Facade-cleaning contractors wash tall glass buildings from cradles, which puts people on ropes and is slow. They need a rope-climbing cleaning robot that wets and scrubs the glass with a rotating brush and purified water, run by one person on the ground. It works from the contractors' own roof rigs, which hold the ropes well out from the glass to clear cornices. No single rope or drive failure may drop it.

It is a mid-priced professional machine. Cost matters, but less than safety and quick repair on site. Crews move it over paving on its own wheels.

The maker is a small machine builder with fabrication, machining, finishing and electrical assembly. Its suppliers cast, mould, extrude, print and form sheet, and sell standard drives and controls.

| Need | Target or limit |
|---|---|
| Yearly volume | 30 |
| Washed width | 2 m |
| Output while climbing | at least 1,100 m² an hour |
| Drop | up to 95 m |
| Panes set back behind their frames | up to 80 mm |
| Mass, without hanging rope, hose and cable | at most 320 kg |
| Size along the facade / out from the glass | at most 3.5 m / 6 m |
| Roof rig (given) | two separate rope anchors, 2.0 to 2.5 m from the glass, 500 kg each |
| Supply from the ground (given) | 230 V, 60 Hz, single phase, 16 A; 2,600 W |
| Water from the ground (given) | up to 5 l/min at up to 16 bar |
| Brush torque when it drags on a frame | 50 N m |
| Wind while washing | up to 8 m/s |
| Surroundings | outdoors, wet, IP55, 1 to 45 °C |
| Guard openings | ISO 13857 |

**Design reasoning**

**Hanging two metres out from the glass**

The rig fixes the first problem. The ropes hang 2.0 to 2.5 m from the wall, and the brush must be on it. I start with the weight. The limit is 320 kg, and I allow 38 kg of cable, 23 kg of full hose and 28 kg of rope tail. That makes 409 kg, or 4.0 kN in the rope.

A compact washer close to the wall would pull the rope inward, with a force that changes all the way down. I choose a boom square to the glass instead, with the brush at one end and the rope over the centre of mass, 2,240 mm out.

Something must balance the brush. With the hoist on the rope line, I would need dead weight at the boom's end. The hoist weighs 46 kg. About 1.8 m behind the rope it gives 83 kg m, which would take 32 kg of iron at the crosshead. So the hoist goes to the back and is the counterweight.

The boom is two rails of 60 x 60 x 2.5 tube, with the rope running between and just below them. The brush head is about 120 kg, centred 1.6 m ahead of the saddle: 1.9 kN m on 21.2 cm³ for both rails, or 89 MPa. The mast's feet add local bending. My estimate is 125 MPa hanging still and 260 MPa in a 3 g catch, still to be proved by a load test. S235 would yield in that catch, so rails, stubs and mast are S355.

**Leading the rope, and losing its tail**

A winch drum aboard would carry all the rope, and its weight would change as it wound. A bought 500 kg traction hoist only passes the rope through. The load asks 4.0 kN x 0.119 m = 477 N m at its sheave, against 530 rated. Its brake holds 16 N m on the motor shaft, where the load gives 477 / 122.5 = 3.9.

The rope turns through 90 degrees at a saddle under the rails. The sheave's running diameter is 200 mm, 24 times the 8.3 mm rope. The rope's two lines cross 35 mm from the axis of the 80 x 40 x 2 saddle beam, so it twists little. Bending both ways gives about 100 MPa. The saddle is clamped, which leaves the rails undrilled where bending peaks, and welded stops behind it take the pull toward the hoist.

Hung from that sheave alone, the machine would roll over, because most of the brush head stands above it. So a mast lifts the hanging point: grooved rollers hold the rope, one pair 0.84 m over the rails' centre against roll and one pair 0.94 m over it against pitch. I put the centre of mass about 0.75 m below the upper pair. Bare rollers would draw fingers in with the rope, so a folded stainless cover closes each pair where the rope runs in. The rollers' own nuts hold it, and its 20 mm hole leaves 6 mm round the rope. Its two ends are still open, and there a turning roller can draw a finger into a gap that narrows from 19 mm to 3.

The tail is the awkward part. It leaves the hoist 2.1 m behind the rope and grows to 28 kg. That is 59 kg m against 260 x 0.75 = 195, a tilt of 17 degrees. So a bent guide with a replaceable polyethylene liner turns it back, a plastic sleeve carries it under the right rail, and a second sheave drops it beside the rope. Cable and hose hang there too, 25 mm off the rope line: 61 x 0.025 / 195 is under half a degree.

The second rope runs through an overspeed arrester under the mast head. At the top, one limit switch blocks climbing. A final limit trips 32 mm later and cuts the power to all drives. With 25 mm of run-on, the machine stops 11 mm short of the buffer. The striker plate that trips both switches hangs on the first rope, and the second runs through it. That rope's eye, 66 mm wide, must be free to slip down in a catch. A 24 mm hole would stop it after about 250 mm, so the hole is 80 mm.

**A metre of brush that barely pushes**

Setbacks of 80 mm need a soft, deep brush. Its axis is 400 mm from the frames' plane and its diameter 1,000 mm, so it reaches 100 mm past the tyres. A solid foam roller of that size would weigh 1.59 m³ x 150 kg/m³ = 239 kg. I stack 139 die-cut rings, each 2 mm thick with 17 fingers, with spacers between them. That is about 11 kg of foam, and I estimate that it pushes off the glass with 26 N.

The rings sit on an 80 mm square aluminium tube, which drives them without keys. A 0.55 kW motor at 1,700 rpm gives 3.1 N m. Through 20:1 at about 80 % that is about 50 N m at 85 rpm. The gearbox rides on the brush's stub, and a torque arm with a rubber bush holds it. It sits where the upper right tyre would be, so that wheel stands 245 mm further out.

Something must press the machine to the wall. Suction pads would have to let go at every frame. I use a 570 mm fan that blows away from the glass. With 310 W in the air, half of what its motor draws, ideal thrust is (2 x 1.2 x 0.255 x 310²)^⅓ = 39 N, and I count on 35. That is little, as the check shows.

Balloon tyres, 650 x 310, roll over the frames, and two more under the boom's end serve on the ground. A front wheel there carries 0.9 kN. A 2 g bump puts about 320 MPa in the hollow axle at its cross-bolt hole, too close to S355's yield, so axles are 42CrMo4.

**Water and power from the ground**

Six nozzles of 0.63 l/min make 3.8 l/min. They sit on the hood's upper lip, so they wet ahead of the brush going up and rinse behind it going down. At the foot of a 107 m drop the pump must give 10.5 bar of head, 3.5 at the nozzles and about 1.1 of hose friction: 15.1 bar. Strainer and regulator are therefore rated 25 bar.

Hoist, brush, fan and controls draw 12.7 A at most. Over 110 m, 2.5 mm² cores would lose 20 V, so the hanging cable has 6 mm² and loses 8 V. Cables follow the rails on welded tie bridges, and plug pairs part them half a metre behind the joint where the boom unbolts. Mesh grips and lanyards take the weight of cable and hose off their fittings.

**Thirty a year**

At this volume, dies for castings or special sections don't pay. Frames are sawn tube and laser-cut plate, welded in jigs and powder coated. Most closed tubes get drain holes. The hood is rolled 1.2 mm aluminium, and brush stubs and water pipes are stainless. Sheaves and rollers are turned acetal. Foam dies are cheap enough for 4,170 rings a year. Hoist, arrester, gearmotor, fan, wheels, bearings, valves and switchgear are bought.

Brush frame and boom are welded and coated apart, then joined by eight M12 bolts. Saddle, hood, brush, gearmotor, hoist, rope guides, fan, controls and wheels follow. The bearing plates are slotted toward the glass: with the upper left wheel, gearmotor and bearing units off, the brush rests behind a 6 mm sill and then lifts out whole.

**What holds and what doesn't**

- Width: met, 2,031 mm of foam for 2,000.
- Output: met, 2.03 x 10.7 x 60 = 1,300 m²/h for 1,100.
- Drop: met, roped for 107 m against 95.
- Setback: met, 100 mm of reach for 80, for panes wider than the brush. On narrower ones the frames press fingers back, so the reach beside them is to be tested.
- Mass: met on paper. My budget is 260 kg, but a tally of the pieces gives about 278 of the 320 allowed, without the parts still missing, so it must be weighed.
- Size: met, 3.11 m of 3.5 along the facade and 5.3 m of 6 deep, from brush tips to tail guide.
- Rig: met for hanging load, and for place if the anchors are set true. The ropes hang 2,240 and 2,146 mm out, and 409 kg is under 500. With 5 m of rope, an anchor 10 mm too far out pulls 4,000 x 10 / 5,000 = 8 N off the glass, against 9 N of hold, so a way to set it has to be worked out. Missed for a catch: 3 g puts 12 kN on the second anchor, which is given for 4.9. A slipping absorber at that rope's roof eye must soften the catch; its slip has to be worked out and tested, and its link to the eye must pass the striker plate's 80 mm hole too. With 33 kg of rope and end weight, 4.3 kN can hang there, too near the anchor's 500 kg, 4.9 kN, to slip surely between the two, so each second anchor must be proved for the absorber's highest force before the machine hangs from it. The model below lacks the absorber, the wind gauge, the sheaves' covers, the roller covers' end flaps, the brush's interlock, a way to set the anchors, a way to shed load and the larger fans with their smaller brush, and it can't be released without them.
- One rope or drive failing: not shown, as a catch overloads the second anchor. Once the absorber is worked out, it is to be tested, by a drop onto the arrester.
- One operator: met, by a radio remote whose watchdog stops the machine, if a test shows that it reaches over 95 m.
- Supply: running current met, 12.7 A of 16. Watts at full brush torque, and starting the hoist at the far end of the cable, are to be tested. 12.7 x 230 = 2,920 VA passes 2,600 W at any power factor above 0.89, so a way to shed load has to be worked out.
- Water: flow met, 3.8 l/min of 5. Pressure is to be tested: a 95 m drop needs 13.8 bar, which leaves 2.2 for strainer, regulator and valve.
- Brush torque: met for a short drag, with a peak of 75 N m. Held for long, 50 N m takes the motor's whole rating, so that is to be tested.
- Wind: missed. At 8 m/s, 38 Pa on the 2.1 x 1.04 m hood is 84 N. Thrust less the brush's push leaves 9 N. As drawn, it is a light-wind machine. A stronger fan would cost mass and current. At 8 m/s it needs 84 + 26 = 110 N, for which this fan would draw 620 x (110/35)^1.5 = 3,450 W, over the whole supply, so a smaller brush and hood with larger fans have to be worked out. Until then a wind gauge must block climbing and leave only the way down. On paper the last of the hold is gone at 8 x (9/84)^½ = 2.6 m/s, but those 9 N are the gap between two estimates, so the hold must be measured and the gauge set well below the wind that it bears. The gauge's place, out of the fan's stream, and its wiring have to be worked out.
- IP55 and 1 to 45 °C: to be tested. The main units are rated, but the isolator and plug pairs need a hose test. The control box should run about 11 K over the air, so its switchgear must be checked for 56 °C.
- Guards: met at the fan, 8 mm gaps with the blades 50 mm behind, and where the rope runs into the guide rollers, whose covers leave 6 mm round it. Missed at the open ends of those covers, and at the brush and the rope sheaves, which run open, so people must stand clear of them all. The roller covers need end flaps down to the mast head, and must grow from 130 mm to about 150, because each pair of rollers spans 141. The sheaves need fixed covers, which have to be worked out round the saddle's bolts, the tail sleeve and the rope's ways in and out. The brush needs an interlock that lets it turn only above people's reach, which leaves the lowest glass to hand work. How it senses its height has to be worked out.
- Paving: four wheels roll it straight, but none swivels. Whether a crew can turn it is to be tested; if not, the end wheels need swivels.
- Repair on site: the brush lifts out whole, but how quickly has to be timed.
- Cost: not costed. Parts and hours must be priced before release.

It also has no steering, so it washes straight drops only, and the tail guide's liner is a wear part.

design.py (build123d, millimetres) builds the pieces and their assembly, and ends with product, the parts list, where each made piece names the folder of its shop programs. Its other words: bodies: what moves as one, the first standing still; joins: how the copies of a body hold; joints: a tree, each at 0 in the pose drawn; stops: copies that meet at the end of a range; couples: gears, screws, belts and cables; followers: pushed along until they touch; cables: drawn only; order: each copy with the way it comes from, and how far; show: about six seconds of the product at work; stands: false if it is held, hung or bolted down; mounted: what a wall, door or bench holds; yearly: how many are made in a year; spec: the ratings, loads, sizes and flows of such a product; drives: what moves each axis; tools: tool points with their payload; unit: two parts of one bought reducer or screw; harnesses: wires and cables with their ends, holds and runs, cut to length. Part 1 of 5:

FILE: design.py
"""Rope-climbing glass facade washer with a 2 m foam brush.

X runs along the brush, Z is up, and the glass is the plane y = 0. The boom stands square out from the glass.
The rope comes down through the mast, turns round a sheave on the saddle and runs to the hoist at the boom's end,
which balances the brush head. The tail returns in a sleeve to the saddle and hangs there, as the cable and the hose do.
A second rope, on an anchor of its own, runs through the fall arrester under the mast head.
"""
import math

from build123d import *


X, Y, Z = Vector(1, 0, 0), Vector(0, 1, 0), Vector(0, 0, 1)
ORIGIN = Vector(0, 0, 0)
SIDES = (-1, 1)
CUT = Mode.SUBTRACT
STANDING = (Align.CENTER, Align.CENTER, Align.MIN)

# Square tubes: side and wall
RAIL, TUBE, LIGHT, SLIM = 60, 50, 40, 30
WALL, THICK_WALL, BOOM_WALL = 1.5, 2, 2.5
DRAIN_D, DRAIN_IN = 5, 60  # drain holes and their distance from a tube's end
DRAIN_UP = 20  # an upright tube drains just over the plug in its foot
CLEAR = {3: 3.4, 4: 4.5, 5: 5.5, 6: 6.6, 8: 9, 10: 11, 12: 13.5}
RIVET_NUT_HOLE, RIVET_NUT_HEAD = 9, 1.5
RIVET_HOLE, TAPPING_HOLE, LEAD_IN = 5.1, 3.8, 0.5

# Brush frame
BOOM_Z = 2200
FRAME_X = 1050  # inner faces of the two side frames
SIDE_X = FRAME_X + TUBE / 2
POST_Y, POST_FOOT_Z = -570, BOOM_Z - 315
TOP_Z, TOP_BAR_Y = BOOM_Z + 680, -1140
ARM_END_Y = -275
BRACE_RUN, BRACE_ANGLE = 505, 40
POST_FRONT, POST_BACK, POST_TOP = POST_Y + TUBE / 2, POST_Y - TUBE / 2, TOP_Z - TUBE / 2
BRACE = Vector(0, -BRACE_RUN, BRACE_RUN / math.tan(math.radians(BRACE_ANGLE)))
POST_NUTS_Z, ARM_NUTS_Y = (BOOM_Z + 130, BOOM_Z + 360), (-980, -420)
TRIM_W, TRIM_H, TRIM_T, TRIM_COUNT = 70, 270, 6, 2  # weights that bolt to either post or crosshead leg: 0.8 degrees of roll, 1.7 of pitch
TRIM_SCREWS, LEG_TRIM_Z = POST_NUTS_Z[1] - POST_NUTS_Z[0], BOOM_Z - 180

# Wheels
TYRE_D, TYRE_W, TYRE_SHOULDER, TYRE_WALL = 650, 310, 135, 2
RIM_D, RIM_LIP, HUB_L = 220, 12, 160
AXLE_Y, LOW_AXLE_Z, END_AXLE_Z = -TYRE_D / 2, BOOM_Z - 240, BOOM_Z - 380
AXLE_D, AXLE_BORE, AXLE_COLLAR_D = 25, 17, 30
AXLE_SHANK, AXLE_COLLAR, AXLE_TIP = 70, 70, 25
AXLE_BOLT_IN, LINCH_OUT = 12, AXLE_COLLAR + HUB_L + 10
SLEEVE_D, SLEEVE_L, END_SLEEVE_L, OUTRIGGER_L = 32, 75, 145, 320
SLIP, WELD_GAP = 0.02, 0.2  # play of a shaft in a bearing, and of a piece in the hole that it is welded into
TIGHT = 0.08  # interference of a press fit in plastics
ZINC_ALLOWANCE = 0.02  # taken off the diameter of a seat that is plated after turning

# Hood
HOOD_R, HOOD_T, HOOD_EDGE_Y, HEM = 520, 1.2, -305, 12
HOOD_X = FRAME_X - RIVET_NUT_HEAD
LIP_Z = BOOM_Z + TUBE / 2 + RIVET_NUT_HEAD
HOOD = Vector(0, POST_BACK, LIP_Z + HOOD_R)
HOOD_LIP = HOOD_EDGE_Y - HOOD.Y
TAB_W, TAB_L, TAB_BEND, TAB_RIVET_IN = 24, 26, 1.5, 15
TAB_ANGLES, TAB_ON_LIP = range(105, 256, 30), 195
TAB_R = HOOD_R - HOOD_T - 0.1
END_WALL_R = TAB_R - HOOD_T - TAB_BEND - 1
LIP_NUTS_X = (-960, -480, 0, 480, 960)
STRIP_L, STRIP_W, STRIP_T, CLAMP_W, CLAMP_T = 2030, 70, 3, 25, 3
STRIP_SCREWS_X = (-1000, -750, -250, 250, 750, 1000)
STRIP_Y = HOOD_EDGE_Y - CLAMP_W / 2

# Brush: it reaches 100 past the tyres, into recessed windows
BRUSH_D, BRUSH_REACH = 1000, 100
BRUSH = Vector(0, BRUSH_REACH - BRUSH_D / 2, HOOD.Z)
FOAM_T, FOAM_GAP, FOAM_COUNT = 2, 12.7, 139  # thin fingers that spread on the glass and push off with about 26 N
FINGER_W, FINGER_COUNT, FINGER_ROOT_D, FOAM_SPACER_D = 25, 17, 220, 140
FOAM_X = (FOAM_COUNT * FOAM_T + (FOAM_COUNT - 1) * FOAM_GAP) / 2
CORE, CORE_WALL, CORE_PLUG_L, CORE_BOLTS = 80, 2.5, 30, 48
CORE_COLLAR, CORE_GROOVE, CORE_NECK = 5, 2.5, 77  # the tube end's shoulder, and the groove that takes its weld
DISC_D, DISC_T = 440, 5
CORE_X = FOAM_X + DISC_T
STUB_FLANGE_D, STUB_FLANGE_T = 120, 6
JOURNAL_D, PILOT_D, PILOT_L, IDLE_STUB_L = 30, 20, 20, 92
BEARING_PLATE_X, BEARING_PLATE_T, SHAFT_SLOT = 1062, 5, 46
SHAFT_SILL = 6  # keeps the brush in its slots while the bearings are off
BEARING_BOLTS, GRUB_Z, GRUB_L = 83, 35, 5  # UCF206
BEARING_X = BEARING_PLATE_X + BEARING_PLATE_T

# Brush gearmotor: worm gearbox size 50, motor IEC 80 B14
GEARBOX = BRUSH + X * 1191
GEAR_HUB_L, GEAR_W, GEAR_BORE, GEAR_CENTRES = 92, 85, 25, 50
GEAR_SPIGOT, GEAR_BOLTS, GEAR_INPUT, GEAR_FLANGE_T = 70, 85, 95, 10
MOTOR = GEARBOX + Vector(0, -GEAR_INPUT, -GEAR_CENTRES)
MOTOR_D, MOTOR_L, MOTOR_FLANGE, MOTOR_SPIGOT, MOTOR_BOLTS, MOTOR_SHAFT = 156, 237, 120, 80, 100, 19
MOTOR_ENTRY = Vector(0, 100, -173)
KEY_W, KEY_H, KEY_L, KEY_DEPTH = 8, 7, 50, 4  # DIN 6885
DRIVE_SHOULDER = GEARBOX.X - GEAR_HUB_L / 2 - CORE_X
DRIVE_STUB_L = DRIVE_SHOULDER + GEAR_HUB_L - 1
TORQUE_ARM, TORQUE_ARM_T, TORQUE_EYE, TORQUE_SLEEVE_D, TORQUE_SLEEVE_L = 110, 6, 40, 30, 95  # for 860 N at the arm's eye

# Boom
RAIL_X, JOINT_Y, BOOM_END_Y = 215, -1265, -4830
RAIL_IN, RAIL_OUT = RAIL_X - RAIL / 2, RAIL_X + RAIL / 2
RAIL_TOP, RAIL_UNDER = BOOM_Z + RAIL / 2, BOOM_Z - RAIL / 2
FLANGE, FLANGE_T, FLANGE_BOLTS = 124, 8, 88
RUNGS_Y = (-2740, -3900, -4420)
CROSS_Y, CROSS_FOOT_Z, CROSS_TOP_Z = BOOM_END_Y + RAIL / 2, BOOM_Z - 570, BOOM_Z + 15
CROSS_X = RAIL_OUT + RAIL / 2

# Mast, rope guide and saddle
MAST_Y = -2190
ROPE_D, ROPE_X, ROPE_Y = 8.3, 60, -2240  # over the centre of mass
SAFETY_Y = MAST_Y + 44  # the safety rope hangs just ahead of the hoist rope
ANCHOR_Z, DROP, ROPE_TIP_L = BOOM_Z + 3500, 107000, 40
END_STOP_D, END_STOP_L, ROPE_WEIGHT_D, ROPE_WEIGHT_L = 40, 50, 90, 100
HEAD_Z, HEAD_L, HEAD_W, HEAD_T, HEAD_Y = BOOM_Z + 890, 390, 200, 4, MAST_Y - 30
MAST_TOP_X, MAST_TOP_Y, FRONT_FOOT_Y = 165, 32, -1340
FRONT_FOOT, REAR_FOOT = Vector(RAIL_X, FRONT_FOOT_Y, RAIL_TOP), Vector(RAIL_X, RUNGS_Y[0], RAIL_TOP)
FRONT_LEG = Vector(MAST_TOP_X, MAST_Y + MAST_TOP_Y, HEAD_Z) - FRONT_FOOT
REAR_LEG = Vector(MAST_TOP_X, MAST_Y - MAST_TOP_Y, HEAD_Z) - REAR_FOOT
GUIDE_L, GUIDE_W, GUIDE_H, GUIDE_T, GUIDE_BEND, GUIDE_CORNER, GUIDE_BOLTS = 130, 50, 60, 3, 4, 18, 108
TRIM_PITCH, ROPE_HOLE = 15, 24
ROLLER_D, ROLLER_L, ROLLER_Z, ROLLER_CENTRES, ROLLER_PIN = 70, 42, 46, 71, 10  # they steady the rope, and turn it by 3 degrees at most
ROLLER_ROOT_D, ROLLER_GROOVE_R = 62, 6
BUSH_D, BUSH_L, ROLLER_PIN_HOLE = 16, 16, ROLLER_PIN + 0.3
COVER_T, COVER_GAP, COVER_FOOT, COVER_LIP, COVER_HOLE = 2, 3, 34, 57, 20  # foot and lip: heights at which the cover's two sides end
# The hoist runs on 25 past a switch. The final limit trips 32 under the top limit
LIMITS = (Vector(-30, MAST_Y + 28, HEAD_Z + HEAD_T), Vector(-95, MAST_Y - 85, HEAD_Z + HEAD_T))
LIMIT_LEAD, LIMIT_SCREWS = Vector(-38, 0, 30), 60
LIMIT_PIVOT, LIMIT_LEVER, LIMIT_ROLLER_D = Vector(15, 0, 87), 120, 18
LIMIT_TRIPS, LIMIT_PRETRAVEL, LIMIT_LOWEST = (50, 30), 20, 3  # degrees: a lever rests higher than it trips, by the switch's pre-travel
LIMIT_ANGLES = [trip + LIMIT_PRETRAVEL for trip in LIMIT_TRIPS]
BUFFER, BUFFER_D, BUFFER_H = Vector(145, MAST_Y - 95, HEAD_Z + HEAD_T), 70, 120
STRIKER_D, STRIKER_HOLE, STRIKER_Z = 380, 80, ANCHOR_Z - 200  # the safety rope's eye, 66 wide, can slip down through the hole
ARRESTER_PLATE_Y, ARRESTER_PLATE_H, ARRESTER_PLATE_T = MAST_Y + MAST_TOP_Y, 64, 6
ARRESTER, ARRESTER_LEAD = Vector(ROPE_X, SAFETY_Y, HEAD_Z - ARRESTER_PLATE_H), Vector(-88, 0, -100)
ARRESTER_BOLTS, ARRESTER_FORK = ((-35, 20), (35, 20)), (-30, 10)
BEAM_W, BEAM_H, BEAM_L, SADDLE_Y = 80, 40, 540, ROPE_Y + 35
PAD_W, PAD_L, PAD_T, PAD_BOLTS_X, PAD_BOLTS_Y = 100, 180, 5, 70, 150
STRAP_L, STRAP_W, STRAP_T = 96, 30, 6
STOP_W, STOP_L, STOP_T = 40, 30, 6
ROPE_Z = RAIL_UNDER - PAD_T - BEAM_H / 2
SHEAVE_R, SHEAVE_D, SHEAVE_W, GROOVE_R, GROOVE_ANGLE = 100, 220, 30, 4.5, 50
SHEAVE_Y, TAIL_X = ROPE_Y - SHEAVE_R, RAIL_X
HANG_Y, CABLE_X, HOSE_X = ROPE_Y + 25, -100, 130  # cable and hose hang from the saddle and balance the rope's tail
SHEAVES = (Vector(ROPE_X, SHEAVE_Y, ROPE_Z + SHEAVE_R), Vector(TAIL_X, SHEAVE_Y, ROPE_Z - SHEAVE_R))
CHEEK_T, SPACER_D, SPACER_BORE, SPACER_L = 4, 26, 20.3, 6
CHEEK_IN = SHEAVE_W / 2 + SPACER_L
CHEEK_OUT = CHEEK_IN + CHEEK_T
KEEPER_D, KEEPER_L, KEEPER_GAP = 10, 56, 2
KEEPER = (X * (SHEAVE_D / 2 + KEEPER_GAP + KEEPER_D / 2)).rotate(Axis.Z, -45)
PIN_D, PIN_L, PIN_THREAD, PIN_HEAD_D, PIN_HEAD_H, PIN_FLATS = 20, 76, 16, 28, 8, 24
PIN_SHANK, PIN_RELIEF_D, PIN_RELIEF_L = 2 * CHEEK_OUT - 1, 13, 4
BEARING_6004, BEARING_6005 = (20, 27, 42, 12), (25, 32, 47, 12)  # bore, between the rings, outside, width

# Hoist, about the drive sheave's centre
DRUM_R, WORM_X, WORM_Z, HOIST_FACE = 119, -120, 63, 40
HOIST = Vector(ROPE_X, RUNGS_Y[1] - 290, ROPE_Z + DRUM_R)
CASE_Y, CASE_Z, CASE_BACK, CASE_FRONT = (-150, 210), (-164, 136), -30, 34
HOIST_BOLTS = [(y, z) for y in (-130, 190) for z in (-144, 116)]
PRESS_ROLLER_D, PRESS_ANGLES = 36, (-15, 20)
PRESS_ROLLERS = [(Y * (DRUM_R + ROPE_D / 2 + PRESS_ROLLER_D / 2)).rotate(Axis.X, a) for a in PRESS_ANGLES]
LEVER_PIVOT, SPRING_SEAT, SPRING_L = Vector(0, 130, 108), Vector(-14, 145, -88), 60
WORM_RATIO, PLANET_RATIO, TAIL_SHIFT = 24.5, 5, 22
HOIST_GLANDS = (Vector(56, 262, 45), Vector(56, 305, 45))
MOUNT_T, MOUNT_END_H, MOUNT_PAST = 5, 100, 40  # the rungs pass through the hoist plate's ends
TAIL_D, TAIL_WALL, TAIL_BEND, TAIL_ANGLE, TAIL_BACK_ANGLE, TAIL_OUT_X = 18, 1.5, 100, 22, 45, 335
TAIL_LEAD, TAIL_SIDE, TAIL_RETURN = 620, 36, 100
TAIL_START = Vector(ROPE_X + TAIL_SHIFT, HOIST.Y + CASE_Y[0] - 5, ROPE_Z)
TAIL_SLANT = (TAIL_OUT_X - TAIL_START.X - 2 * TAIL_BEND) / math.sin(math.radians(TAIL_ANGLE))
TAIL_BACK = (TAIL_OUT_X - TAIL_X - 2 * TAIL_BEND * (1 - math.cos(math.radians(TAIL_BACK_ANGLE)))) / math.sin(math.radians(TAIL_BACK_ANGLE))
LINER_D, LINER_BORE, LINER_FLARE = 14, 11, 1.5
TAIL_SLEEVE_D, TAIL_SLEEVE_L, SLEEVE_CLIP_IN = 25, 2390, 30  # clipped on the guide, and free to grow with heat in its eyes
TAIL_SLEEVE_HOLE, SLEEVE_EYES_Y = TAIL_SLEEVE_D + 1, (-4250, -3660, -3080, -2500)
LUG_L, LUG_W, LUG_T = 28, 36, 3
TAIL_BRACKET_L, TAIL_BRACKET_W, TAIL_BRACKET_T = 110, 42, 6  # the full rope tail pulls the guide with 750 N
TAIL_SLEEVE = Vector(TAIL_X, BOOM_END_Y - TAIL_BRACKET_T, ROPE_Z)

# Thrust fan: its 35 N hold the brush and the tyres on the glass. The machine works in light wind only
FAN_Y, FAN_Z, FAN_BAR_L = -3175, BOOM_Z + 300, 740
FAN_DRUM_D, FAN_DRUM_L, FAN_DRUM_T, IMPELLER_D, BLADES = 600, 160, 1.5, 570, 5
FAN_PLATE_D, FAN_PLATE_T, FAN_BOLTS, FAN_LEAD = 150, 3, 115, Vector(38, 0, -14)
FAN_POST_X = FAN_DRUM_D / 2 + LUG_T + SLIM / 2
FAN = Vector(0, FAN_Y + SLIM / 2 + FAN_PLATE_T, FAN_Z)
FAN_LUG_SCREWS, FAN_LUG_L, FAN_LUG_W = (45, 115), 135, 22
GUARD_WIRE, GUARD_PITCH, GUARD_SPOKES, GUARD_BOLT_IN = 2.5, 10, 20, 12  # gaps of 8, ISO 13857
CAPACITOR, CAPACITOR_SCREWS = Vector(-260, FAN_Y, FAN_Z + SLIM / 2), 116
CAPACITOR_GLANDS = (Vector(-60, -55, 40), Vector(60, -55, 40))

# Water: 1/2 inch pipe, six nozzles on 1/4 NPT nipples, 10 mm hose on G3/8 tails
PIPE_D, PIPE_WALL, PIPE_X, CAP_T = 21.3, 1.6, 885, 2
NOZZLE_COUNT, NOZZLE_PITCH = 6, 340
NOZZLES_X = [(k - (NOZZLE_COUNT - 1) / 2) * NOZZLE_PITCH for k in range(NOZZLE_COUNT)]
NIPPLE_D, NIPPLE_PITCH, NIPPLE_BORE, NIPPLE_L, NIPPLE_THREAD, NIPPLE_FOOT, NIPPLE_IN = 13.7, 1.411, 7.7, 38, 15, 5, 10  # ASME B1.20.1; the taper is drawn plain
G38_D, G38_PITCH, BARB_L, HOSE_D = 16.662, 1.337, 31, 16
CLIP_BAND, CLIP_LINER, CLIP_LEG = 0.8, 1.5, 7.5
PIPE = Vector(0, -525, LIP_Z - PIPE_D / 2 - CLIP_LINER - CLIP_BAND)
PIPE_CLIPS_X, PIPE_CLIP_Y = (-800, -280, 280, 800), PIPE.Y + PIPE_D / 2 + CLIP_LEG
TOP_LIP_Z = HOOD.Z + HOOD_R
SPRAY = Vector(0, PIPE.Y, TOP_LIP_Z + LIP_Z - PIPE.Z)  # on the upper lip: it wets the glass ahead of the brush going up, and rinses behind it going down
RISER_TAIL_L = BARB_L + 10
PORT_X = PIPE_X + NIPPLE_L - NIPPLE_IN
VALVE = PIPE + X * PORT_X
VALVE_INLET, VALVE_LEAD = Vector(32, 0, -28), Vector(72, 0, -66)
REGULATOR, REGULATOR_SCREWS = Vector(RAIL_IN - RIVET_NUT_HEAD, -1560, BOOM_Z), 84
REGULATOR_INLET, REGULATOR_OUTLET, STRAINER_L = Vector(-33, 0, -120), Vector(-33, 32, -85), 240
HOSE_GRIP, HOSE_GRIP_L = Vector(HOSE_X, HANG_Y, BOOM_Z - 1000), 100
INLET_BAR = 16  # at the foot of the drop, when the ground pump gives the nozzles 3.5 bar at its top

# Control box, about the middle of its back
BOX_L, BOX_H, BOX_DEPTH, LID_DEPTH, BOX_WALL = 600, 300, 170, 30, 4
BOX = Vector(-RAIL_X + LIGHT / 2 + RIVET_NUT_HEAD, -4515, BOOM_Z - 270)
BOX_SCREWS_Y, BOX_SCREWS_Z, PANEL_SCREWS_Z, LID_SCREW_IN = 450, 336, 220, 11
HANGER_L = RAIL_UNDER - BOX.Z + BOX_SCREWS_Z / 2 + 25
PANEL_L, PANEL_H, PANEL_T, PANEL_X = 500, 280, 2, 12
PANEL_FACE = PANEL_X + PANEL_T
DIN_W, DIN_H, DIN_Z, DIN_L, DIN_SCREWS = 35, 7.5, 75, 430, 400  # top-hat rail EN 60715
STRIP_RAIL, STRIP_RAIL_L, STRIP_RAIL_SCREWS = Vector(PANEL_FACE, 130, -65), 120, 104
DEVICES = {  # place along the rail, width, height, depth, power terminals
    "Brush starter": (192, 45, 90, 90, 5), "Fan contactor": (143, 45, 70, 60, 4), "Wash breaker": (99, 36, 86, 66, 4), "Reversing contactor": (32, 90, 70, 60, 5),
    "Main contactor": (-41, 45, 70, 70, 4), "Breaker": (-87, 36, 86, 66, 4), "Power supply": (-132, 35, 90, 55, 2), "Safety relay": (-172, 22.5, 99, 90, 0)}
TERMINAL_PITCH, TERMINAL_X, SIGNAL_PITCH, SIGNAL_Z = 8, 28, 4, 24
STRIP_WAYS, STRIP_PITCH, STRIP_H, STRIP_ENTRY_X = 15, 6, 50, 24
BOARD_L, BOARD_W, BOARD_T, BOARD_STANDOFF = 190, 76, 1.6, 10
BOARD = Vector(PANEL_X + BOARD_STANDOFF, -70, -98)
BOARD_HOLES = [(x, y) for x in (-89, -16, 89) for y in (-32, 32)]
SOCKETS = {  # x and y on the board, and the net of each pin
    "J1": (-38, 30, ("+24V_IN", "GND")), "J2": (-52, -30, ("+24V", "GND", "UP", "DOWN", "FWD", "REV", "FAN", "WATER", "LINK", "START")),
    "J3": (-2, -30, ("UP", "BELOW_TOP")), "J4": (42, -30, ("BELOW_TOP", "UP_OK", "SAFE", "HOIST_OK", "UNLOCKED", "DOWN_OK")), "J5": (6, 30, ("COIL_UP", "COIL_DOWN", "GND")),
    "J6": (38, 30, ("COIL_FAN", "GND")), "J7": (68, 30, ("COIL_FWD", "COIL_REV", "GND")), "J8": (70, -30, ("VALVE", "GND")),
    "J9": (-66, 30, ("+24V", "GND", "LINK", "START", "SAFE")), "J10": (16, -30, ("DOWN", "UNLOCKED"))}
TIES_Y, TIE_Z = (-175, -125, -80, -25, 30), -30
POWER_D, MEDIUM_D, SIGNAL_D = 11.5, 9, 6.5  # H07RN-F 3G2.5 and 4G1.5; H07RN-F 3G1 and 1x6; screened control cable
BRIDGE_L, BRIDGE_H, BRIDGE_BAR, BRIDGE_SLOT = 40, 9, 4, 12
GLAND_KINDS = {  # thread, and x and z of each on the box's end
    "Power gland": (20, {"supply": (45, -112), "hoist": (82, -90), "brush": (45, -68)}),
    "Medium gland": (16, {"fan": (82, -46), "earth": (45, -25), "receiver": (135, 30)}),
    "Signal gland": (16, {"valve": (135, -115), "sensors": (135, -80), "arrester": (135, -45), "limit": (135, -10), "final": (135, 105)})}
STOP_BUTTON, ISOLATOR = Vector(125, -BOX_L / 2, 55), Vector(85, -BOX_L / 2, -45)
READY_LAMP, CONTACT_DEPTH = Vector(70, -BOX_L / 2, 25), 47
RECEIVER, RECEIVER_SCREWS, RECEIVER_LEAD = Vector(-RAIL_OUT - RIVET_NUT_HEAD, -3960, BOOM_Z), 276, Vector(-50, -60, -95)
EARTH_STUD, BOND_SPAN = Vector(-RAIL_X, -4130, RAIL_UNDER), 260
PLUG, PLUG_D, PLUG_L, COUPLER_L = Vector(875, -603, BOOM_Z - 340), 102, 170, 190  # IEC 60309, 32 A: its terminals take 6 mm2
COUPLER_END, GLAND_H = PLUG - Z * (PLUG_L + COUPLER_L), 23
GRIP, GRIP_L, TRAILING_D, LANYARD_D = Vector(CABLE_X, HANG_Y, BOOM_Z - 1400), 160, 15, 6
EYE_W, EYE_H, EYE_HOLE, EYE_T = 36, 18, 16, 6
SUPPLY_CLIP = Vector(760, POST_BACK, BOOM_Z - 10)


def at(origin, z=Z, x=None):
    """The place at origin with its z axis, and if given its x axis, along these directions."""
    z = Vector(z).normalized()
    return Plane(origin, x_dir=x if x is not None else Y if abs(z.X) > 0.99 else X - z * z.X, z_dir=z).location


def ring(d, count=4, start=45):
    """Evenly spaced points on a circle about the origin."""
    return [(X * d / 2).rotate(Axis.Z, start + 360 * k / count) for k in range(count)]


def rod(d, start, way, length, mode=Mode.ADD):
    with Locations(at(start, way)):
        Cylinder(d / 2, length, align=STANDING, mode=mode)


def drill(d, spots, way, depth):
    with Locations(*[at(spot, way) for spot in spots]):
        Cylinder(d / 2, depth, align=STANDING, mode=CUT)


def block(xs, ys, zs, mode=Mode.ADD):
    with Locations((sum(xs) / 2, sum(ys) / 2, sum(zs) / 2)):
        Box(xs[1] - xs[0], ys[1] - ys[0], zs[1] - zs[0], mode=mode)


def slab(ys, zs, radius, xs, mode=Mode.ADD):
    """A rounded rectangle across x, from one x to another."""
    with BuildSketch(Plane.YZ.offset(xs[0])) as outline:
        with Locations((sum(ys) / 2, sum(zs) / 2)):
            RectangleRounded(ys[1] - ys[0], zs[1] - zs[0], radius)
    extrude(outline.sketch, amount=xs[1] - xs[0], mode=mode)


def hexagon(flats, z, height, mode=Mode.ADD):
    with BuildSketch(Plane.XY.offset(z)) as outline:
        RegularPolygon(flats / 2, 6, major_radius=False)
    extrude(outline.sketch, amount=height, mode=mode)


def turned(profile):
    """A body of revolution about z through (diameter, z) points."""
    with BuildSketch(Plane.XZ) as half:
        Polygon(*[(d / 2, z) for d, z in profile], align=None)
    revolve(half.sketch, axis=Axis.Z)


def box_tube(side, wall, way, start, end, height=None):
    """A hollow section along an axis through the origin."""
    with BuildSketch(Plane(at(way * start, way))) as section:
        RectangleRounded(side, height or side, 2 * wall)
        RectangleRounded(side - 2 * wall, (height or side) - 2 * wall, wall, mode=CUT)
    extrude(section.sketch, amount=end - start)


def round_tube(d, bore, length):
    rod(d, ORIGIN, Z, length)
    rod(bore, ORIGIN, Z, length, CUT)


def leaning(foot, span):
    """The place of a strut that rises from foot by span, with two of its faces along y."""
    return at(foot, span, Y.cross(span))


def strut(span, wall, foot_face, top_face):
    """A light tube along z, mitred to the two faces that it stands between, with a drain hole near each end."""
    frame = Plane(leaning(ORIGIN, span))
    with BuildPart() as tube:
        box_tube(LIGHT, wall, Z, -LIGHT, span.length + LIGHT)
        split(bisect_by=Plane(ORIGIN, z_dir=frame.to_local_coords(foot_face)))
        split(bisect_by=Plane(Z * span.length, z_dir=frame.to_local_coords(top_face)))
        drill(DRAIN_D, [(-LIGHT / 2, 0, DRAIN_IN)], X, wall)
        drill(DRAIN_D, [(LIGHT / 2, 0, span.length - DRAIN_IN)], -X, wall)
    return tube.part


def cross_tube(side, wall, half):
    """A tube along x with a drain hole under each end."""
    box_tube(side, wall, X, -half, half)
    drill(DRAIN_D, [(s * (half - DRAIN_IN), 0, -side / 2) for s in SIDES], Z, wall)


# ---------------------------------------------------------------- Brush frame

def make_bottom_bar():
    with BuildPart() as bar:
        cross_tube(TUBE, THICK_WALL, FRAME_X)
        drill(RIVET_NUT_HOLE, [(x, 0, TUBE / 2) for x in LIP_NUTS_X], -Z, THICK_WALL)
        drill(TAPPING_HOLE, [(SUPPLY_CLIP.X, -TUBE / 2, SUPPLY_CLIP.Z - BOOM_Z + POWER_D / 2 + CLIP_LEG)], Y, THICK_WALL)
    return bar.part


def make_top_bar():
    with BuildPart() as bar:
        cross_tube(TUBE, WALL, FRAME_X)
    return bar.part


def make_post():
    with BuildPart() as post:
        box_tube(TUBE, WALL, Z, 0, POST_TOP - POST_FOOT_Z)
        drill(RIVET_NUT_HOLE, [(-TUBE / 2, 0, z - POST_FOOT_Z) for z in POST_NUTS_Z], X, TUBE)
        drill(DRAIN_D, [(-TUBE / 2, 0, DRAIN_UP)], X, TUBE)
    return post.part


def make_top_arm():
    with BuildPart() as arm:
        box_tube(TUBE, WALL, Y, TOP_BAR_Y - TUBE / 2 - AXLE_Y, ARM_END_Y - AXLE_Y)
        drill(SLEEVE_D + WELD_GAP, [-X * TUBE / 2], X, TUBE)
        drill(RIVET_NUT_HOLE, [(-TUBE / 2, y - AXLE_Y, 0) for y in ARM_NUTS_Y], X, WALL)
    return arm.part


def make_low_arm():
    with BuildPart() as arm:
        box_tube(TUBE, WALL, Y, POST_FRONT - AXLE_Y, ARM_END_Y - AXLE_Y)
        drill(SLEEVE_D + WELD_GAP, [-X * TUBE / 2], X, TUBE)
    return arm.part


def make_side_brace():
    return strut(BRACE, WALL, -Y, -Z)


def make_boom_stub():
    with BuildPart() as stub:
        box_tube(TUBE, BOOM_WALL, Y, JOINT_Y + FLANGE_T - POST_BACK, 0)
        drill(DRAIN_D, [(0, -DRAIN_IN, -TUBE / 2)], Z, BOOM_WALL)
    return stub.part


def make_joint_flange():
    with BuildPart() as flange:
        with BuildSketch():
            RectangleRounded(FLANGE, FLANGE, 16)
            Circle(18, mode=CUT)
            with GridLocations(FLANGE_BOLTS, FLANGE_BOLTS, 2, 2):
                Circle(CLEAR[12] / 2, mode=CUT)
        extrude(amount=FLANGE_T)
    return flange.part


BEARING_HOLES = [(y * BEARING_BOLTS / 2, z * BEARING_BOLTS / 2) for y in SIDES for z in SIDES]
PLATE_NUTS = [*BEARING_HOLES, (0, -TORQUE_ARM)]


def shaft_slot(axis, mouth):
    """A round seat for the brush's stub, and the way into it over a sill."""
    with BuildSketch() as slot:
        with Locations((axis, 0)):
            Circle(SHAFT_SLOT / 2)
        with Locations((axis, SHAFT_SLOT / 2)):
            Rectangle(mouth - axis + 1, SHAFT_SLOT - SHAFT_SILL, align=(Align.MIN, Align.MAX))
    return slot.sketch


def make_bearing_plate():
    """Fills the corner of post and top arm. The brush's stub comes in through the slot."""
    back, top, front = POST_FRONT - BRUSH.Y, POST_TOP - BRUSH.Z, 60
    slot = shaft_slot(0, front)
    with BuildPart() as plate:
        with BuildSketch() as outline:
            Polygon((back, top), (back, -170), (front, -130), (front, top), align=None)
            fillet(outline.vertices().group_by(Axis.X)[-1].sort_by(Axis.Y)[0], 30)
            add(slot, mode=CUT)
            with Locations(*PLATE_NUTS):
                Circle(CLEAR[10] / 2, mode=CUT)
            with Locations((-95, 50), (-95, -25), (-95, -100)):
                Circle(26, mode=CUT)
        extrude(amount=BEARING_PLATE_T)
    return plate.part


def sleeve(length):
    with BuildPart() as tube:
        round_tube(SLEEVE_D, AXLE_D, length)
        drill(CLEAR[6], [(-SLEEVE_D / 2, 0, AXLE_BOLT_IN)], X, SLEEVE_D)
    return tube.part


def make_axle_sleeve():
    return sleeve(SLEEVE_L)


def make_end_sleeve():
    return sleeve(END_SLEEVE_L)


def make_outrigger():
    """Carries the upper right wheel outside the gearmotor."""
    return sleeve(OUTRIGGER_L)


def axle_profile():
    shank, seat, end = AXLE_D - 0.3, AXLE_D - SLIP - ZINC_ALLOWANCE, AXLE_COLLAR + HUB_L + AXLE_TIP
    return [(shank - 2, -AXLE_SHANK), (shank, 1 - AXLE_SHANK), (shank, 0), (AXLE_COLLAR_D, 0), (AXLE_COLLAR_D, AXLE_COLLAR),
            (seat, AXLE_COLLAR), (seat, end - 1), (seat - 2, end)]


def make_axle():
    outside = axle_profile()
    with BuildPart() as axle:
        turned([*outside, (AXLE_BORE, outside[-1][1]), (AXLE_BORE, -AXLE_SHANK)])
        drill(CLEAR[6], [(-AXLE_D / 2, 0, z) for z in (-AXLE_BOLT_IN, LINCH_OUT)], X, AXLE_D)
    return axle.part


def make_trim_weight():
    with BuildPart() as weight:
        with BuildSketch():
            RectangleRounded(TRIM_W, TRIM_H, 10)
            with GridLocations(0, TRIM_SCREWS, 1, 2):
                Circle(CLEAR[6] / 2, mode=CUT)
        extrude(amount=TRIM_T)
    return weight.part


# ---------------------------------------------------------------- Boom, mast and crosshead

def rail(nuts_at, nuts_apart):
    start = JOINT_Y - FLANGE_T
    with BuildPart() as tube:
        box_tube(RAIL, BOOM_WALL, Y, BOOM_END_Y - start, 0)
        drill(DRAIN_D, [(0, y, -RAIL / 2) for y in (-DRAIN_IN, BOOM_END_Y - start + DRAIN_IN / 2)], Z, BOOM_WALL)
        drill(RIVET_NUT_HOLE, [(-RAIL / 2, nuts_at - start + s * nuts_apart / 2, 0) for s in SIDES], X, BOOM_WALL)
    return tube.part


def make_left_rail():
    return rail(RECEIVER.Y, RECEIVER_SCREWS)


def make_right_rail():
    return rail(REGULATOR.Y, REGULATOR_SCREWS)


def make_rung():
    with BuildPart() as rung:
        cross_tube(LIGHT, THICK_WALL, RAIL_IN)
    return rung.part


def make_end_rung():
    with BuildPart() as rung:
        cross_tube(RAIL, WALL, RAIL_IN)
    return rung.part


def make_crosshead_leg():
    with BuildPart() as leg:
        box_tube(RAIL, WALL, Z, CROSS_FOOT_Z - END_AXLE_Z, CROSS_TOP_Z - END_AXLE_Z)
        drill(SLEEVE_D + WELD_GAP, [-X * RAIL / 2], X, RAIL)
        drill(RIVET_NUT_HOLE, [(RAIL / 2, 0, LEG_TRIM_Z + s * TRIM_SCREWS / 2 - END_AXLE_Z) for s in SIDES], -X, WALL)
        drill(DRAIN_D, [(RAIL / 2, 0, CROSS_FOOT_Z + DRAIN_UP - END_AXLE_Z)], -X, WALL)
    return leg.part


def make_crosshead_bar():
    with BuildPart() as bar:
        cross_tube(TUBE, WALL, RAIL_OUT)
    return bar.part


def make_front_mast_strut():
    return strut(FRONT_LEG, THICK_WALL, Z, -Z)


def make_rear_mast_strut():
    return strut(REAR_LEG, THICK_WALL, Z, -Z)


def make_mast_head():
    """The rope guide bolts into rows of holes, by which the brush is trimmed level."""
    with BuildPart() as head:
        with BuildSketch():
            RectangleRounded(HEAD_L, HEAD_W, 10)
            with Locations((ROPE_X, ROPE_Y - HEAD_Y)):
                SlotCenterToCenter(2 * TRIM_PITCH, ROPE_HOLE, mode=CUT)
                with Locations(*ring(GUIDE_BOLTS, 4, 0)), GridLocations(TRIM_PITCH, 0, 3, 1):
                    Circle(CLEAR[8] / 2, mode=CUT)
            with Locations((ROPE_X, SAFETY_Y + 3 - HEAD_Y)):
                Circle(10, mode=CUT)
            with Locations((BUFFER.X, BUFFER.Y - HEAD_Y)):
                Circle(CLEAR[8] / 2, mode=CUT)
            with Locations(*[(spot.X, spot.Y - HEAD_Y) for spot in LIMITS]), GridLocations(0, LIMIT_SCREWS, 1, 2):
                Circle(CLEAR[5] / 2, mode=CUT)
        extrude(amount=HEAD_T)
    return head.part


def make_hoist_plate():
    """Threaded on two rungs and welded all round them, so that the rope's pull goes into their side walls."""
    front, back = (y - HOIST.Y for y in RUNGS_Y[1:])
    level = BOOM_Z - HOIST.Z
    low, high = (level + s * MOUNT_END_H / 2 for s in SIDES)
    with BuildPart() as plate:
        with BuildSketch() as outline:
            Polygon((back - MOUNT_PAST, high), (back - MOUNT_PAST, low), (CASE_Y[0], CASE_Z[0]), (CASE_Y[1], CASE_Z[0]), (front + MOUNT_PAST, low),
                    (front + MOUNT_PAST, high), (CASE_Y[1] + 35, high), (CASE_Y[1], CASE_Z[1]), (CASE_Y[0], CASE_Z[1]), align=None)
            fillet(outline.vertices(), 20)
            with Locations((sum(CASE_Y) / 2, sum(CASE_Z) / 2)):
                RectangleRounded(290, 220, 70, mode=CUT)
            with Locations((front, level), (back, level)):
                RectangleRounded(LIGHT + WELD_GAP, LIGHT + WELD_GAP, 2 * THICK_WALL, mode=CUT)
            with Locations(*HOIST_BOLTS):
                Circle(CLEAR[10] / 2, mode=CUT)
        extrude(amount=MOUNT_T)
    return plate.part


def make_arrester_plate():
    """A web under the mast head, from one front strut to the other: a catch pulls the mast at its apex."""
    lean = -FRONT_LEG.X / FRONT_LEG.Z
    top, seam = MAST_TOP_X - LIGHT / 2 * math.hypot(1, lean), 26
    half = [(top, 0), (top + lean * seam, -seam), (top - 30, -ARRESTER_PLATE_H)]
    with BuildPart() as plate:
        with BuildSketch():
            Polygon(*[(-x, z) for x, z in half], *reversed(half), align=None)
            with Locations(*[(ARRESTER.X + x, z - ARRESTER_PLATE_H) for x, z in ARRESTER_BOLTS]):
                Circle(CLEAR[10] / 2, mode=CUT)
        extrude(amount=ARRESTER_PLATE_T)
    return plate.part


def make_tie_bridge():
    """Stands on edge on a tube; a cable tie passes under its bar."""
    with BuildPart() as bridge:
        with BuildSketch() as outline:
            Rectangle(BRIDGE_L, BRIDGE_H, align=(Align.CENTER, Align.MIN))
            fillet(outline.vertices().group_by(Axis.Y)[-1], BRIDGE_BAR)
            RectangleRounded(BRIDGE_SLOT, 2 * (BRIDGE_H - BRIDGE_BAR), 1.5, mode=CUT)
        extrude(amount=BRIDGE_BAR)
    return bridge.part


def eye_plate(height, hole, thickness):
    with BuildPart() as eye:
        with BuildSketch():
            Rectangle(EYE_W, height, align=(Align.CENTER, Align.MAX))
            Circle(EYE_W / 2)
            Circle(hole / 2, mode=CUT)
        extrude(amount=thickness)
    return eye.part


def make_lanyard_eye():
    return eye_plate(EYE_H, EYE_HOLE, EYE_T)


def make_sleeve_eye():
    return eye_plate(RAIL_UNDER - ROPE_Z, TAIL_SLEEVE_HOLE, LUG_T)


def make_box_hanger():
    with BuildPart() as hanger:
        box_tube(LIGHT, WALL, Z, -HANGER_L, 0)
        drill(RIVET_NUT_HOLE, [(LIGHT / 2, 0, BOX.Z + s * BOX_SCREWS_Z / 2 - RAIL_UNDER) for s in SIDES], -X, WALL)
    return hanger.part


# ---------------------------------------------------------------- Rope way

def make_guide_bracket():
    with BuildPart() as bracket:
        with BuildSketch(Plane.YZ) as section:
            Rectangle(GUIDE_W, GUIDE_H, align=(Align.CENTER, Align.MIN))
            fillet(section.vertices().group_by(Axis.Y)[0], GUIDE_BEND + GUIDE_T)
            with Locations((0, GUIDE_T)):
                RectangleRounded(GUIDE_W - 2 * GUIDE_T, 2 * GUIDE_H, GUIDE_BEND, align=(Align.CENTER, Align.MIN), mode=CUT)
        extrude(amount=GUIDE_L / 2, both=True)
        fillet(bracket.edges().filter_by(Axis.Y).group_by(Axis.Z)[-1], GUIDE_CORNER)
        drill(ROPE_HOLE, [ORIGIN], Z, GUIDE_T)
        drill(CLEAR[8], ring(GUIDE_BOLTS, 2, 0), Z, GUIDE_T)
        drill(ROLLER_PIN_HOLE, [(s * ROLLER_CENTRES / 2, -GUIDE_W / 2, ROLLER_Z) for s in SIDES], Y, GUIDE_W)
    return bracket.part


def make_guide_roller():
    with BuildPart() as roller:
        round_tube(ROLLER_D, BUSH_D - TIGHT, ROLLER_L)
        chamfer(roller.edges().filter_by(GeomType.CIRCLE), LEAD_IN)
        with Locations(Z * ROLLER_L / 2):
            Torus(ROLLER_ROOT_D / 2 + ROLLER_GROOVE_R, ROLLER_GROOVE_R, mode=CUT)
    return roller.part


def make_roller_cover():
    """Keeps fingers from between rope and rollers. The roller nuts hold it, and the rope runs through its top. Its open ends still need flaps."""
    side, lip, top = -GUIDE_W / 2, GUIDE_W / 2 + 0.5, ROLLER_Z + ROLLER_D / 2 + COVER_GAP
    with BuildPart() as cover:
        with BuildSketch(Plane.YZ) as section:
            Polygon((side - COVER_T, COVER_FOOT), (side, COVER_FOOT), (side, top), (lip, top), (lip, COVER_LIP), (lip + COVER_T, COVER_LIP),
                    (lip + COVER_T, top + COVER_T), (side - COVER_T, top + COVER_T), align=None)
            fillet(section.vertices().group_by(Axis.Y)[-2], COVER_T)
            fillet(section.vertices().group_by(Axis.Y)[-1], 2 * COVER_T)
        extrude(amount=GUIDE_L / 2, both=True)
        drill(COVER_HOLE, [Z * top], Z, COVER_T)
        drill(CLEAR[8], [(s * ROLLER_CENTRES / 2, side - COVER_T, ROLLER_Z) for s in SIDES], Y, COVER_T)
    return cover.part


def make_saddle_beam():
    with BuildPart() as beam:
        box_tube(BEAM_W, THICK_WALL, X, -BEAM_L / 2, BEAM_L / 2, BEAM_H)
    return beam.part


def make_saddle_pad():
    with BuildPart() as pad:
        with BuildSketch():
            RectangleRounded(PAD_W, PAD_L, 10)
            with GridLocations(PAD_BOLTS_X, PAD_BOLTS_Y, 2, 2):
                Circle(CLEAR[8] / 2, mode=CUT)
        extrude(amount=PAD_T)
    return pad.part


def make_saddle_strap():
    with BuildPart() as strap:
        with BuildSketch():
            RectangleRounded(STRAP_L, STRAP_W, 6)
            with GridLocations(PAD_BOLTS_X, 0, 2, 1):
                Circle(CLEAR[8] / 2, mode=CUT)
        extrude(amount=STRAP_T)
    return strap.part


def make_saddle_stop():
    """Welded under a rail behind the saddle, it takes the rope's pull toward the hoist."""
    with BuildPart() as stop:
        with BuildSketch():
            RectangleRounded(STOP_W, STOP_L, 3)
        extrude(amount=STOP_T)
    return stop.part


def make_rope_keeper():
    """Keeps a slack rope in the sheave's groove."""
    with BuildPart() as keeper:
        Cylinder(KEEPER_D / 2, KEEPER_L)
    return keeper.part


def make_sheave_cheek():
    """About the sheave's pin. The notch sits on a corner of the saddle beam."""
    back, top = SADDLE_Y - BEAM_W / 2 - SHEAVE_Y, BEAM_H / 2 - SHEAVE_R
    front, under = back + BEAM_W - 8, top - BEAM_H + 6
    with BuildPart() as cheek:
        with BuildSketch() as outline:
            Polygon((back, top), (front, top), (front, top + 20), (-10, 47), (-50, -15), (back - 30, under), (back, under), align=None)
            fillet(outline.vertices().sort_by(Axis.X)[:2], 25)
            Circle(PIN_D / 2 + 0.1, mode=CUT)
            with Locations(KEEPER):
                Circle((KEEPER_D + WELD_GAP) / 2, mode=CUT)
        extrude(amount=CHEEK_T)
    return cheek.part


GROOVE_CENTRE = SHEAVE_R - ROPE_D / 2 + GROOVE_R
SHEAVE_TIGHT = 0.3  # interference on the 6004 outer rings, which the acetal must still grip when warm
SHEAVE_SEAT, SHEAVE_RIB_D = BEARING_6004[2] - SHEAVE_TIGHT, 36


def make_rope_sheave():
    flank = math.radians(GROOVE_ANGLE / 2)
    foot = Vector(GROOVE_CENTRE - GROOVE_R * math.sin(flank), GROOVE_R * math.cos(flank))
    mouth = foot + Vector(math.cos(flank), math.sin(flank)) * 20
    with BuildPart() as sheave:
        with BuildSketch(Plane.XZ):
            Rectangle(SHEAVE_D / 2, SHEAVE_W, align=(Align.MIN, Align.CENTER))
            with Locations((GROOVE_CENTRE, 0)):
                Circle(GROOVE_R, mode=CUT)
            Polygon((foot.X, -foot.Y), (mouth.X, -mouth.Y), (mouth.X, mouth.Y), (foot.X, foot.Y), align=None, mode=CUT)
        revolve(axis=Axis.Z)
        Hole(SHEAVE_RIB_D / 2)
        for s in SIDES:
            drill(SHEAVE_SEAT, [Z * s * SHEAVE_W / 2], -Z * s, BEARING_6004[3])
        mouths = [e for e in sheave.edges().filter_by(GeomType.CIRCLE) if e.radius < SHEAVE_R and abs(e.center().Z) > SHEAVE_W / 2 - 1]
        chamfer(mouths, LEAD_IN)
    return sheave.part


def make_sheave_pin():
    relief = PIN_SHANK + PIN_RELIEF_L
    with BuildPart() as pin:
        turned([(0, -PIN_HEAD_H), (PIN_HEAD_D, -PIN_HEAD_H), (PIN_HEAD_D, 0), (PIN_D - SLIP, 0), (PIN_D - SLIP, PIN_SHANK - 0.5),
                (PIN_D - SLIP - 1, PIN_SHANK), (PIN_RELIEF_D, PIN_SHANK), (PIN_RELIEF_D, relief), (PIN_THREAD, relief),
                (PIN_THREAD, PIN_L - 1.5), (PIN_THREAD - 3, PIN_L), (0, PIN_L)])
        with GridLocations(0, PIN_FLATS + 10, 1, 2):
            Box(PIN_HEAD_D, 10, 2 * PIN_HEAD_H, mode=CUT)
    return pin.part


def make_sheave_spacer():
    with BuildPart() as spacer:
        round_tube(SPACER_D, SPACER_BORE, SPACER_L)
    return spacer.part


def tail_path():
    with BuildLine() as path:
        lead = Line((0, 0), (0, -TAIL_LEAD))
        first = JernArc(lead @ 1, lead % 1, TAIL_BEND, TAIL_ANGLE)
        slant = Line(first @ 1, first @ 1 + (first % 1) * TAIL_SLANT)
        second = JernArc(slant @ 1, slant % 1, TAIL_BEND, 180 - TAIL_ANGLE)
        side = Line(second @ 1, second @ 1 + Y * TAIL_SIDE)
        third = JernArc(side @ 1, side % 1, TAIL_BEND, TAIL_BACK_ANGLE)
        back = Line(third @ 1, third @ 1 + (third % 1) * TAIL_BACK)
        fourth = JernArc(back @ 1, back % 1, TAIL_BEND, -TAIL_BACK_ANGLE)
        Line(fourth @ 1, fourth @ 1 + Y * TAIL_RETURN)
    return path.wire()


def make_tail_guide():
    """Turns the rope that leaves the hoist back toward the saddle, in line with the tail sheave."""
    path = tail_path()
    with BuildPart() as guide:
        with BuildSketch(Plane.XZ):
            Circle(TAIL_D / 2)
            Circle(TAIL_D / 2 - TAIL_WALL, mode=CUT)
        sweep(path=path)
    return guide.part


def make_tail_liner():
    """The wear part: it is pushed through the guide, and both ends are flared warm. The rope presses on it with 0.6 MPa."""
    path = tail_path()
    with BuildPart() as flare:
        turned([(LINER_BORE, 0), (TAIL_D - 0.5, 0), (TAIL_D - 0.5, LINER_FLARE), (LINER_D, LINER_FLARE)])
    with BuildPart() as liner:
        with BuildSketch(Plane.XZ):
            Circle(LINER_D / 2)
            Circle(LINER_BORE / 2, mode=CUT)
        sweep(path=path)
        with Locations(at(path @ 0, Y), at(path @ 1, Y)):
            add(flare.part)
    return liner.part


def make_tail_sleeve():
    """Carries the rope's tail under the right rail, and keeps it off the wiring."""
    with BuildPart() as tube:
        round_tube(TAIL_SLEEVE_D, TAIL_D, TAIL_SLEEVE_L)
    return tube.part


def make_sleeve_clip():
    with BuildPart() as clip:
        with BuildSketch():
            for skin, mode in ((CLIP_BAND, Mode.ADD), (0, CUT)):
                Circle(TAIL_SLEEVE_D / 2 + skin, mode=mode)
                Rectangle(4 + 2 * skin, TAIL_SLEEVE_D / 2 + 3 + skin, align=(Align.CENTER, Align.MIN), mode=mode)
        extrude(amount=7)
    return clip.part


def make_tail_lug():
    with BuildPart() as lug:
        with BuildSketch():
            SlotCenterPoint((LUG_L / 2, 0), (0, 0), LUG_W)
            Circle((TAIL_D + WELD_GAP) / 2, mode=CUT)
            with Locations((LUG_L, 0)):
                Circle(CLEAR[6] / 2 + 0.4, mode=CUT)
        extrude(amount=LUG_T)
    return lug.part


def make_tail_bracket():
    """Welded flat on the crosshead. The tail guide passes through it, and the rope draws the guide's lug against it."""
    with BuildPart() as bracket:
        with BuildSketch():
            SlotCenterPoint((LUG_L - (TAIL_BRACKET_L - TAIL_BRACKET_W) / 2, 0), (LUG_L, 0), TAIL_BRACKET_W)
            Circle(TAIL_SLEEVE_HOLE / 2, mode=CUT)
            with Locations((LUG_L, 0)):
                Circle(CLEAR[6] / 2 + 0.4, mode=CUT)
        extrude(amount=TAIL_BRACKET_T)
    return bracket.part


# ---------------------------------------------------------------- Fan frame and drum

def make_fan_base_bar():
    with BuildPart() as bar:
        cross_tube(SLIM, WALL, FAN_BAR_L / 2)
    return bar.part


def make_fan_motor_bar():
    with BuildPart() as bar:
        cross_tube(SLIM, WALL, FAN_BAR_L / 2)
        drill(TAPPING_HOLE, [(CAPACITOR.X + s * CAPACITOR_SCREWS / 2, 0, SLIM / 2) for s in SIDES], -Z, WALL)
    return bar.part


def make_fan_post():
    with BuildPart() as post:
        box_tube(SLIM, WALL, Z, 0, FAN_Z - RAIL_TOP - 1.5 * SLIM)
        drill(DRAIN_D, [(0, SLIM / 2, 12)], -Y, WALL)
    return post.part


def make_fan_plate():
    with BuildPart() as plate:
        rod(FAN_PLATE_D, ORIGIN, Z, FAN_PLATE_T)
        drill(CLEAR[6], ring(FAN_BOLTS), Z, FAN_PLATE_T)
        drill(20, [X * FAN_LEAD.X], Z, FAN_PLATE_T)
    return plate.part


def make_fan_lug():
    with BuildPart() as lug:
        with BuildSketch() as outline:
            Rectangle(FAN_LUG_L, FAN_LUG_W, align=(Align.MIN, Align.CENTER))
            fillet(outline.vertices().group_by(Axis.X)[-1], 6)
            with Locations(*[(FAN_PLATE_T + GUARD_WIRE + y, 0) for y in FAN_LUG_SCREWS]):
                Circle(CLEAR[6] / 2, mode=CUT)
        extrude(amount=LUG_T)
    return lug.part


GUARD_BOLTS = [(angle, z) for z in (GUARD_BOLT_IN, FAN_DRUM_L - GUARD_BOLT_IN) for angle in range(45, 360, 90)]
DRUM_SCREWS = [(angle, z) for angle in (90, 270) for z in FAN_LUG_SCREWS]


def on_drum(angle, z, radius, facing=1):
    out = X.rotate(Axis.Z, angle)
    return at(out * radius + Z * z, out * facing, Z)


def make_fan_drum():
    with BuildPart() as drum:
        round_tube(FAN_DRUM_D, FAN_DRUM_D - 2 * FAN_DRUM_T, FAN_DRUM_L)
        for d, spots in ((RIVET_NUT_HOLE, GUARD_BOLTS), (CLEAR[6], DRUM_SCREWS)):
            with Locations(*[on_drum(*spot, FAN_DRUM_D / 2) for spot in spots]):
                Cylinder(d / 2, 10, mode=CUT)
    return drum.part


# ---------------------------------------------------------------- Hood

def hood_tabs():
    """For each tab of an end wall: the point that its radius starts from, and the way outward."""
    return [(Y * TAB_ON_LIP, Z), *[(ORIGIN, Y.rotate(Axis.X, angle)) for angle in TAB_ANGLES], (Y * TAB_ON_LIP, -Z)]


def lip_holes():
    """Diameter, x and y of the holes in the lower lip, from the hood's axis."""
    return [*[(CLEAR[6] + 1, x, POST_Y - HOOD.Y) for x in LIP_NUTS_X], *[(CLEAR[5], x, PIPE_CLIP_Y - HOOD.Y) for x in PIPE_CLIPS_X],
            *[(CLEAR[5], x, STRIP_Y - HOOD.Y) for x in STRIP_SCREWS_X]]


def make_hood():
    """A rolled half round with two flat lips; the upper one is hemmed."""
    left, right = (Align.MAX, Align.CENTER), (Align.MIN, Align.CENTER)
    with BuildSketch() as curl:
        Circle(2 * HOOD_T)
        Circle(HOOD_T, mode=CUT)
        Rectangle(HEM, HEM, align=left, mode=CUT)
        with Locations((0, 1.5 * HOOD_T)):
            Rectangle(HEM, HOOD_T, align=left)
    with BuildPart() as hood:
        with BuildSketch(Plane.YZ):
            Circle(HOOD_R)
            Circle(HOOD_R - HOOD_T, mode=CUT)
            Rectangle(2 * HOOD_R, 3 * HOOD_R, align=right, mode=CUT)
            with GridLocations(0, 2 * HOOD_R - HOOD_T, 1, 2):
                Rectangle(HOOD_LIP, HOOD_T, align=right)
            with Locations((HOOD_LIP, HOOD_R + HOOD_T)):
                add(curl.sketch)
        extrude(amount=HOOD_X, both=True)
        with Locations(*[at(X * s * (HOOD_X - TAB_RIVET_IN) + root + out * HOOD_R, out) for s in SIDES for root, out in hood_tabs()]):
            Cylinder(RIVET_HOLE / 2, 4, mode=CUT)
        for d, x, y in lip_holes():
            drill(d, [(x, y, -HOOD_R)], Z, HOOD_T)
        drill(CLEAR[5], [(x, PIPE_CLIP_Y - HOOD.Y, HOOD_R) for x in PIPE_CLIPS_X], -Z, HOOD_T)
    return hood.part


WALL_SCREWS = [*[(POST_Y, z) for z in POST_NUTS_Z], *[(y, TOP_Z) for y in ARM_NUTS_Y]]

def end_wall_outline():
    slot = shaft_slot(BRUSH.Y - HOOD.Y, HOOD_LIP)
    with BuildSketch() as outline:
        Circle(END_WALL_R)
        Rectangle(2 * END_WALL_R, 3 * END_WALL_R, align=(Align.MIN, Align.CENTER), mode=CUT)
        Rectangle(HOOD_LIP, 2 * END_WALL_R, align=(Align.MIN, Align.CENTER))
        add(slot, mode=CUT)
        fillet(outline.vertices().group_by(Axis.X)[-1], 5)
        with Locations(*[(y - HOOD.Y, z - HOOD.Z) for y, z in WALL_SCREWS]):
            Circle(CLEAR[6] / 2 + 0.5, mode=CUT)
    return outline.sketch
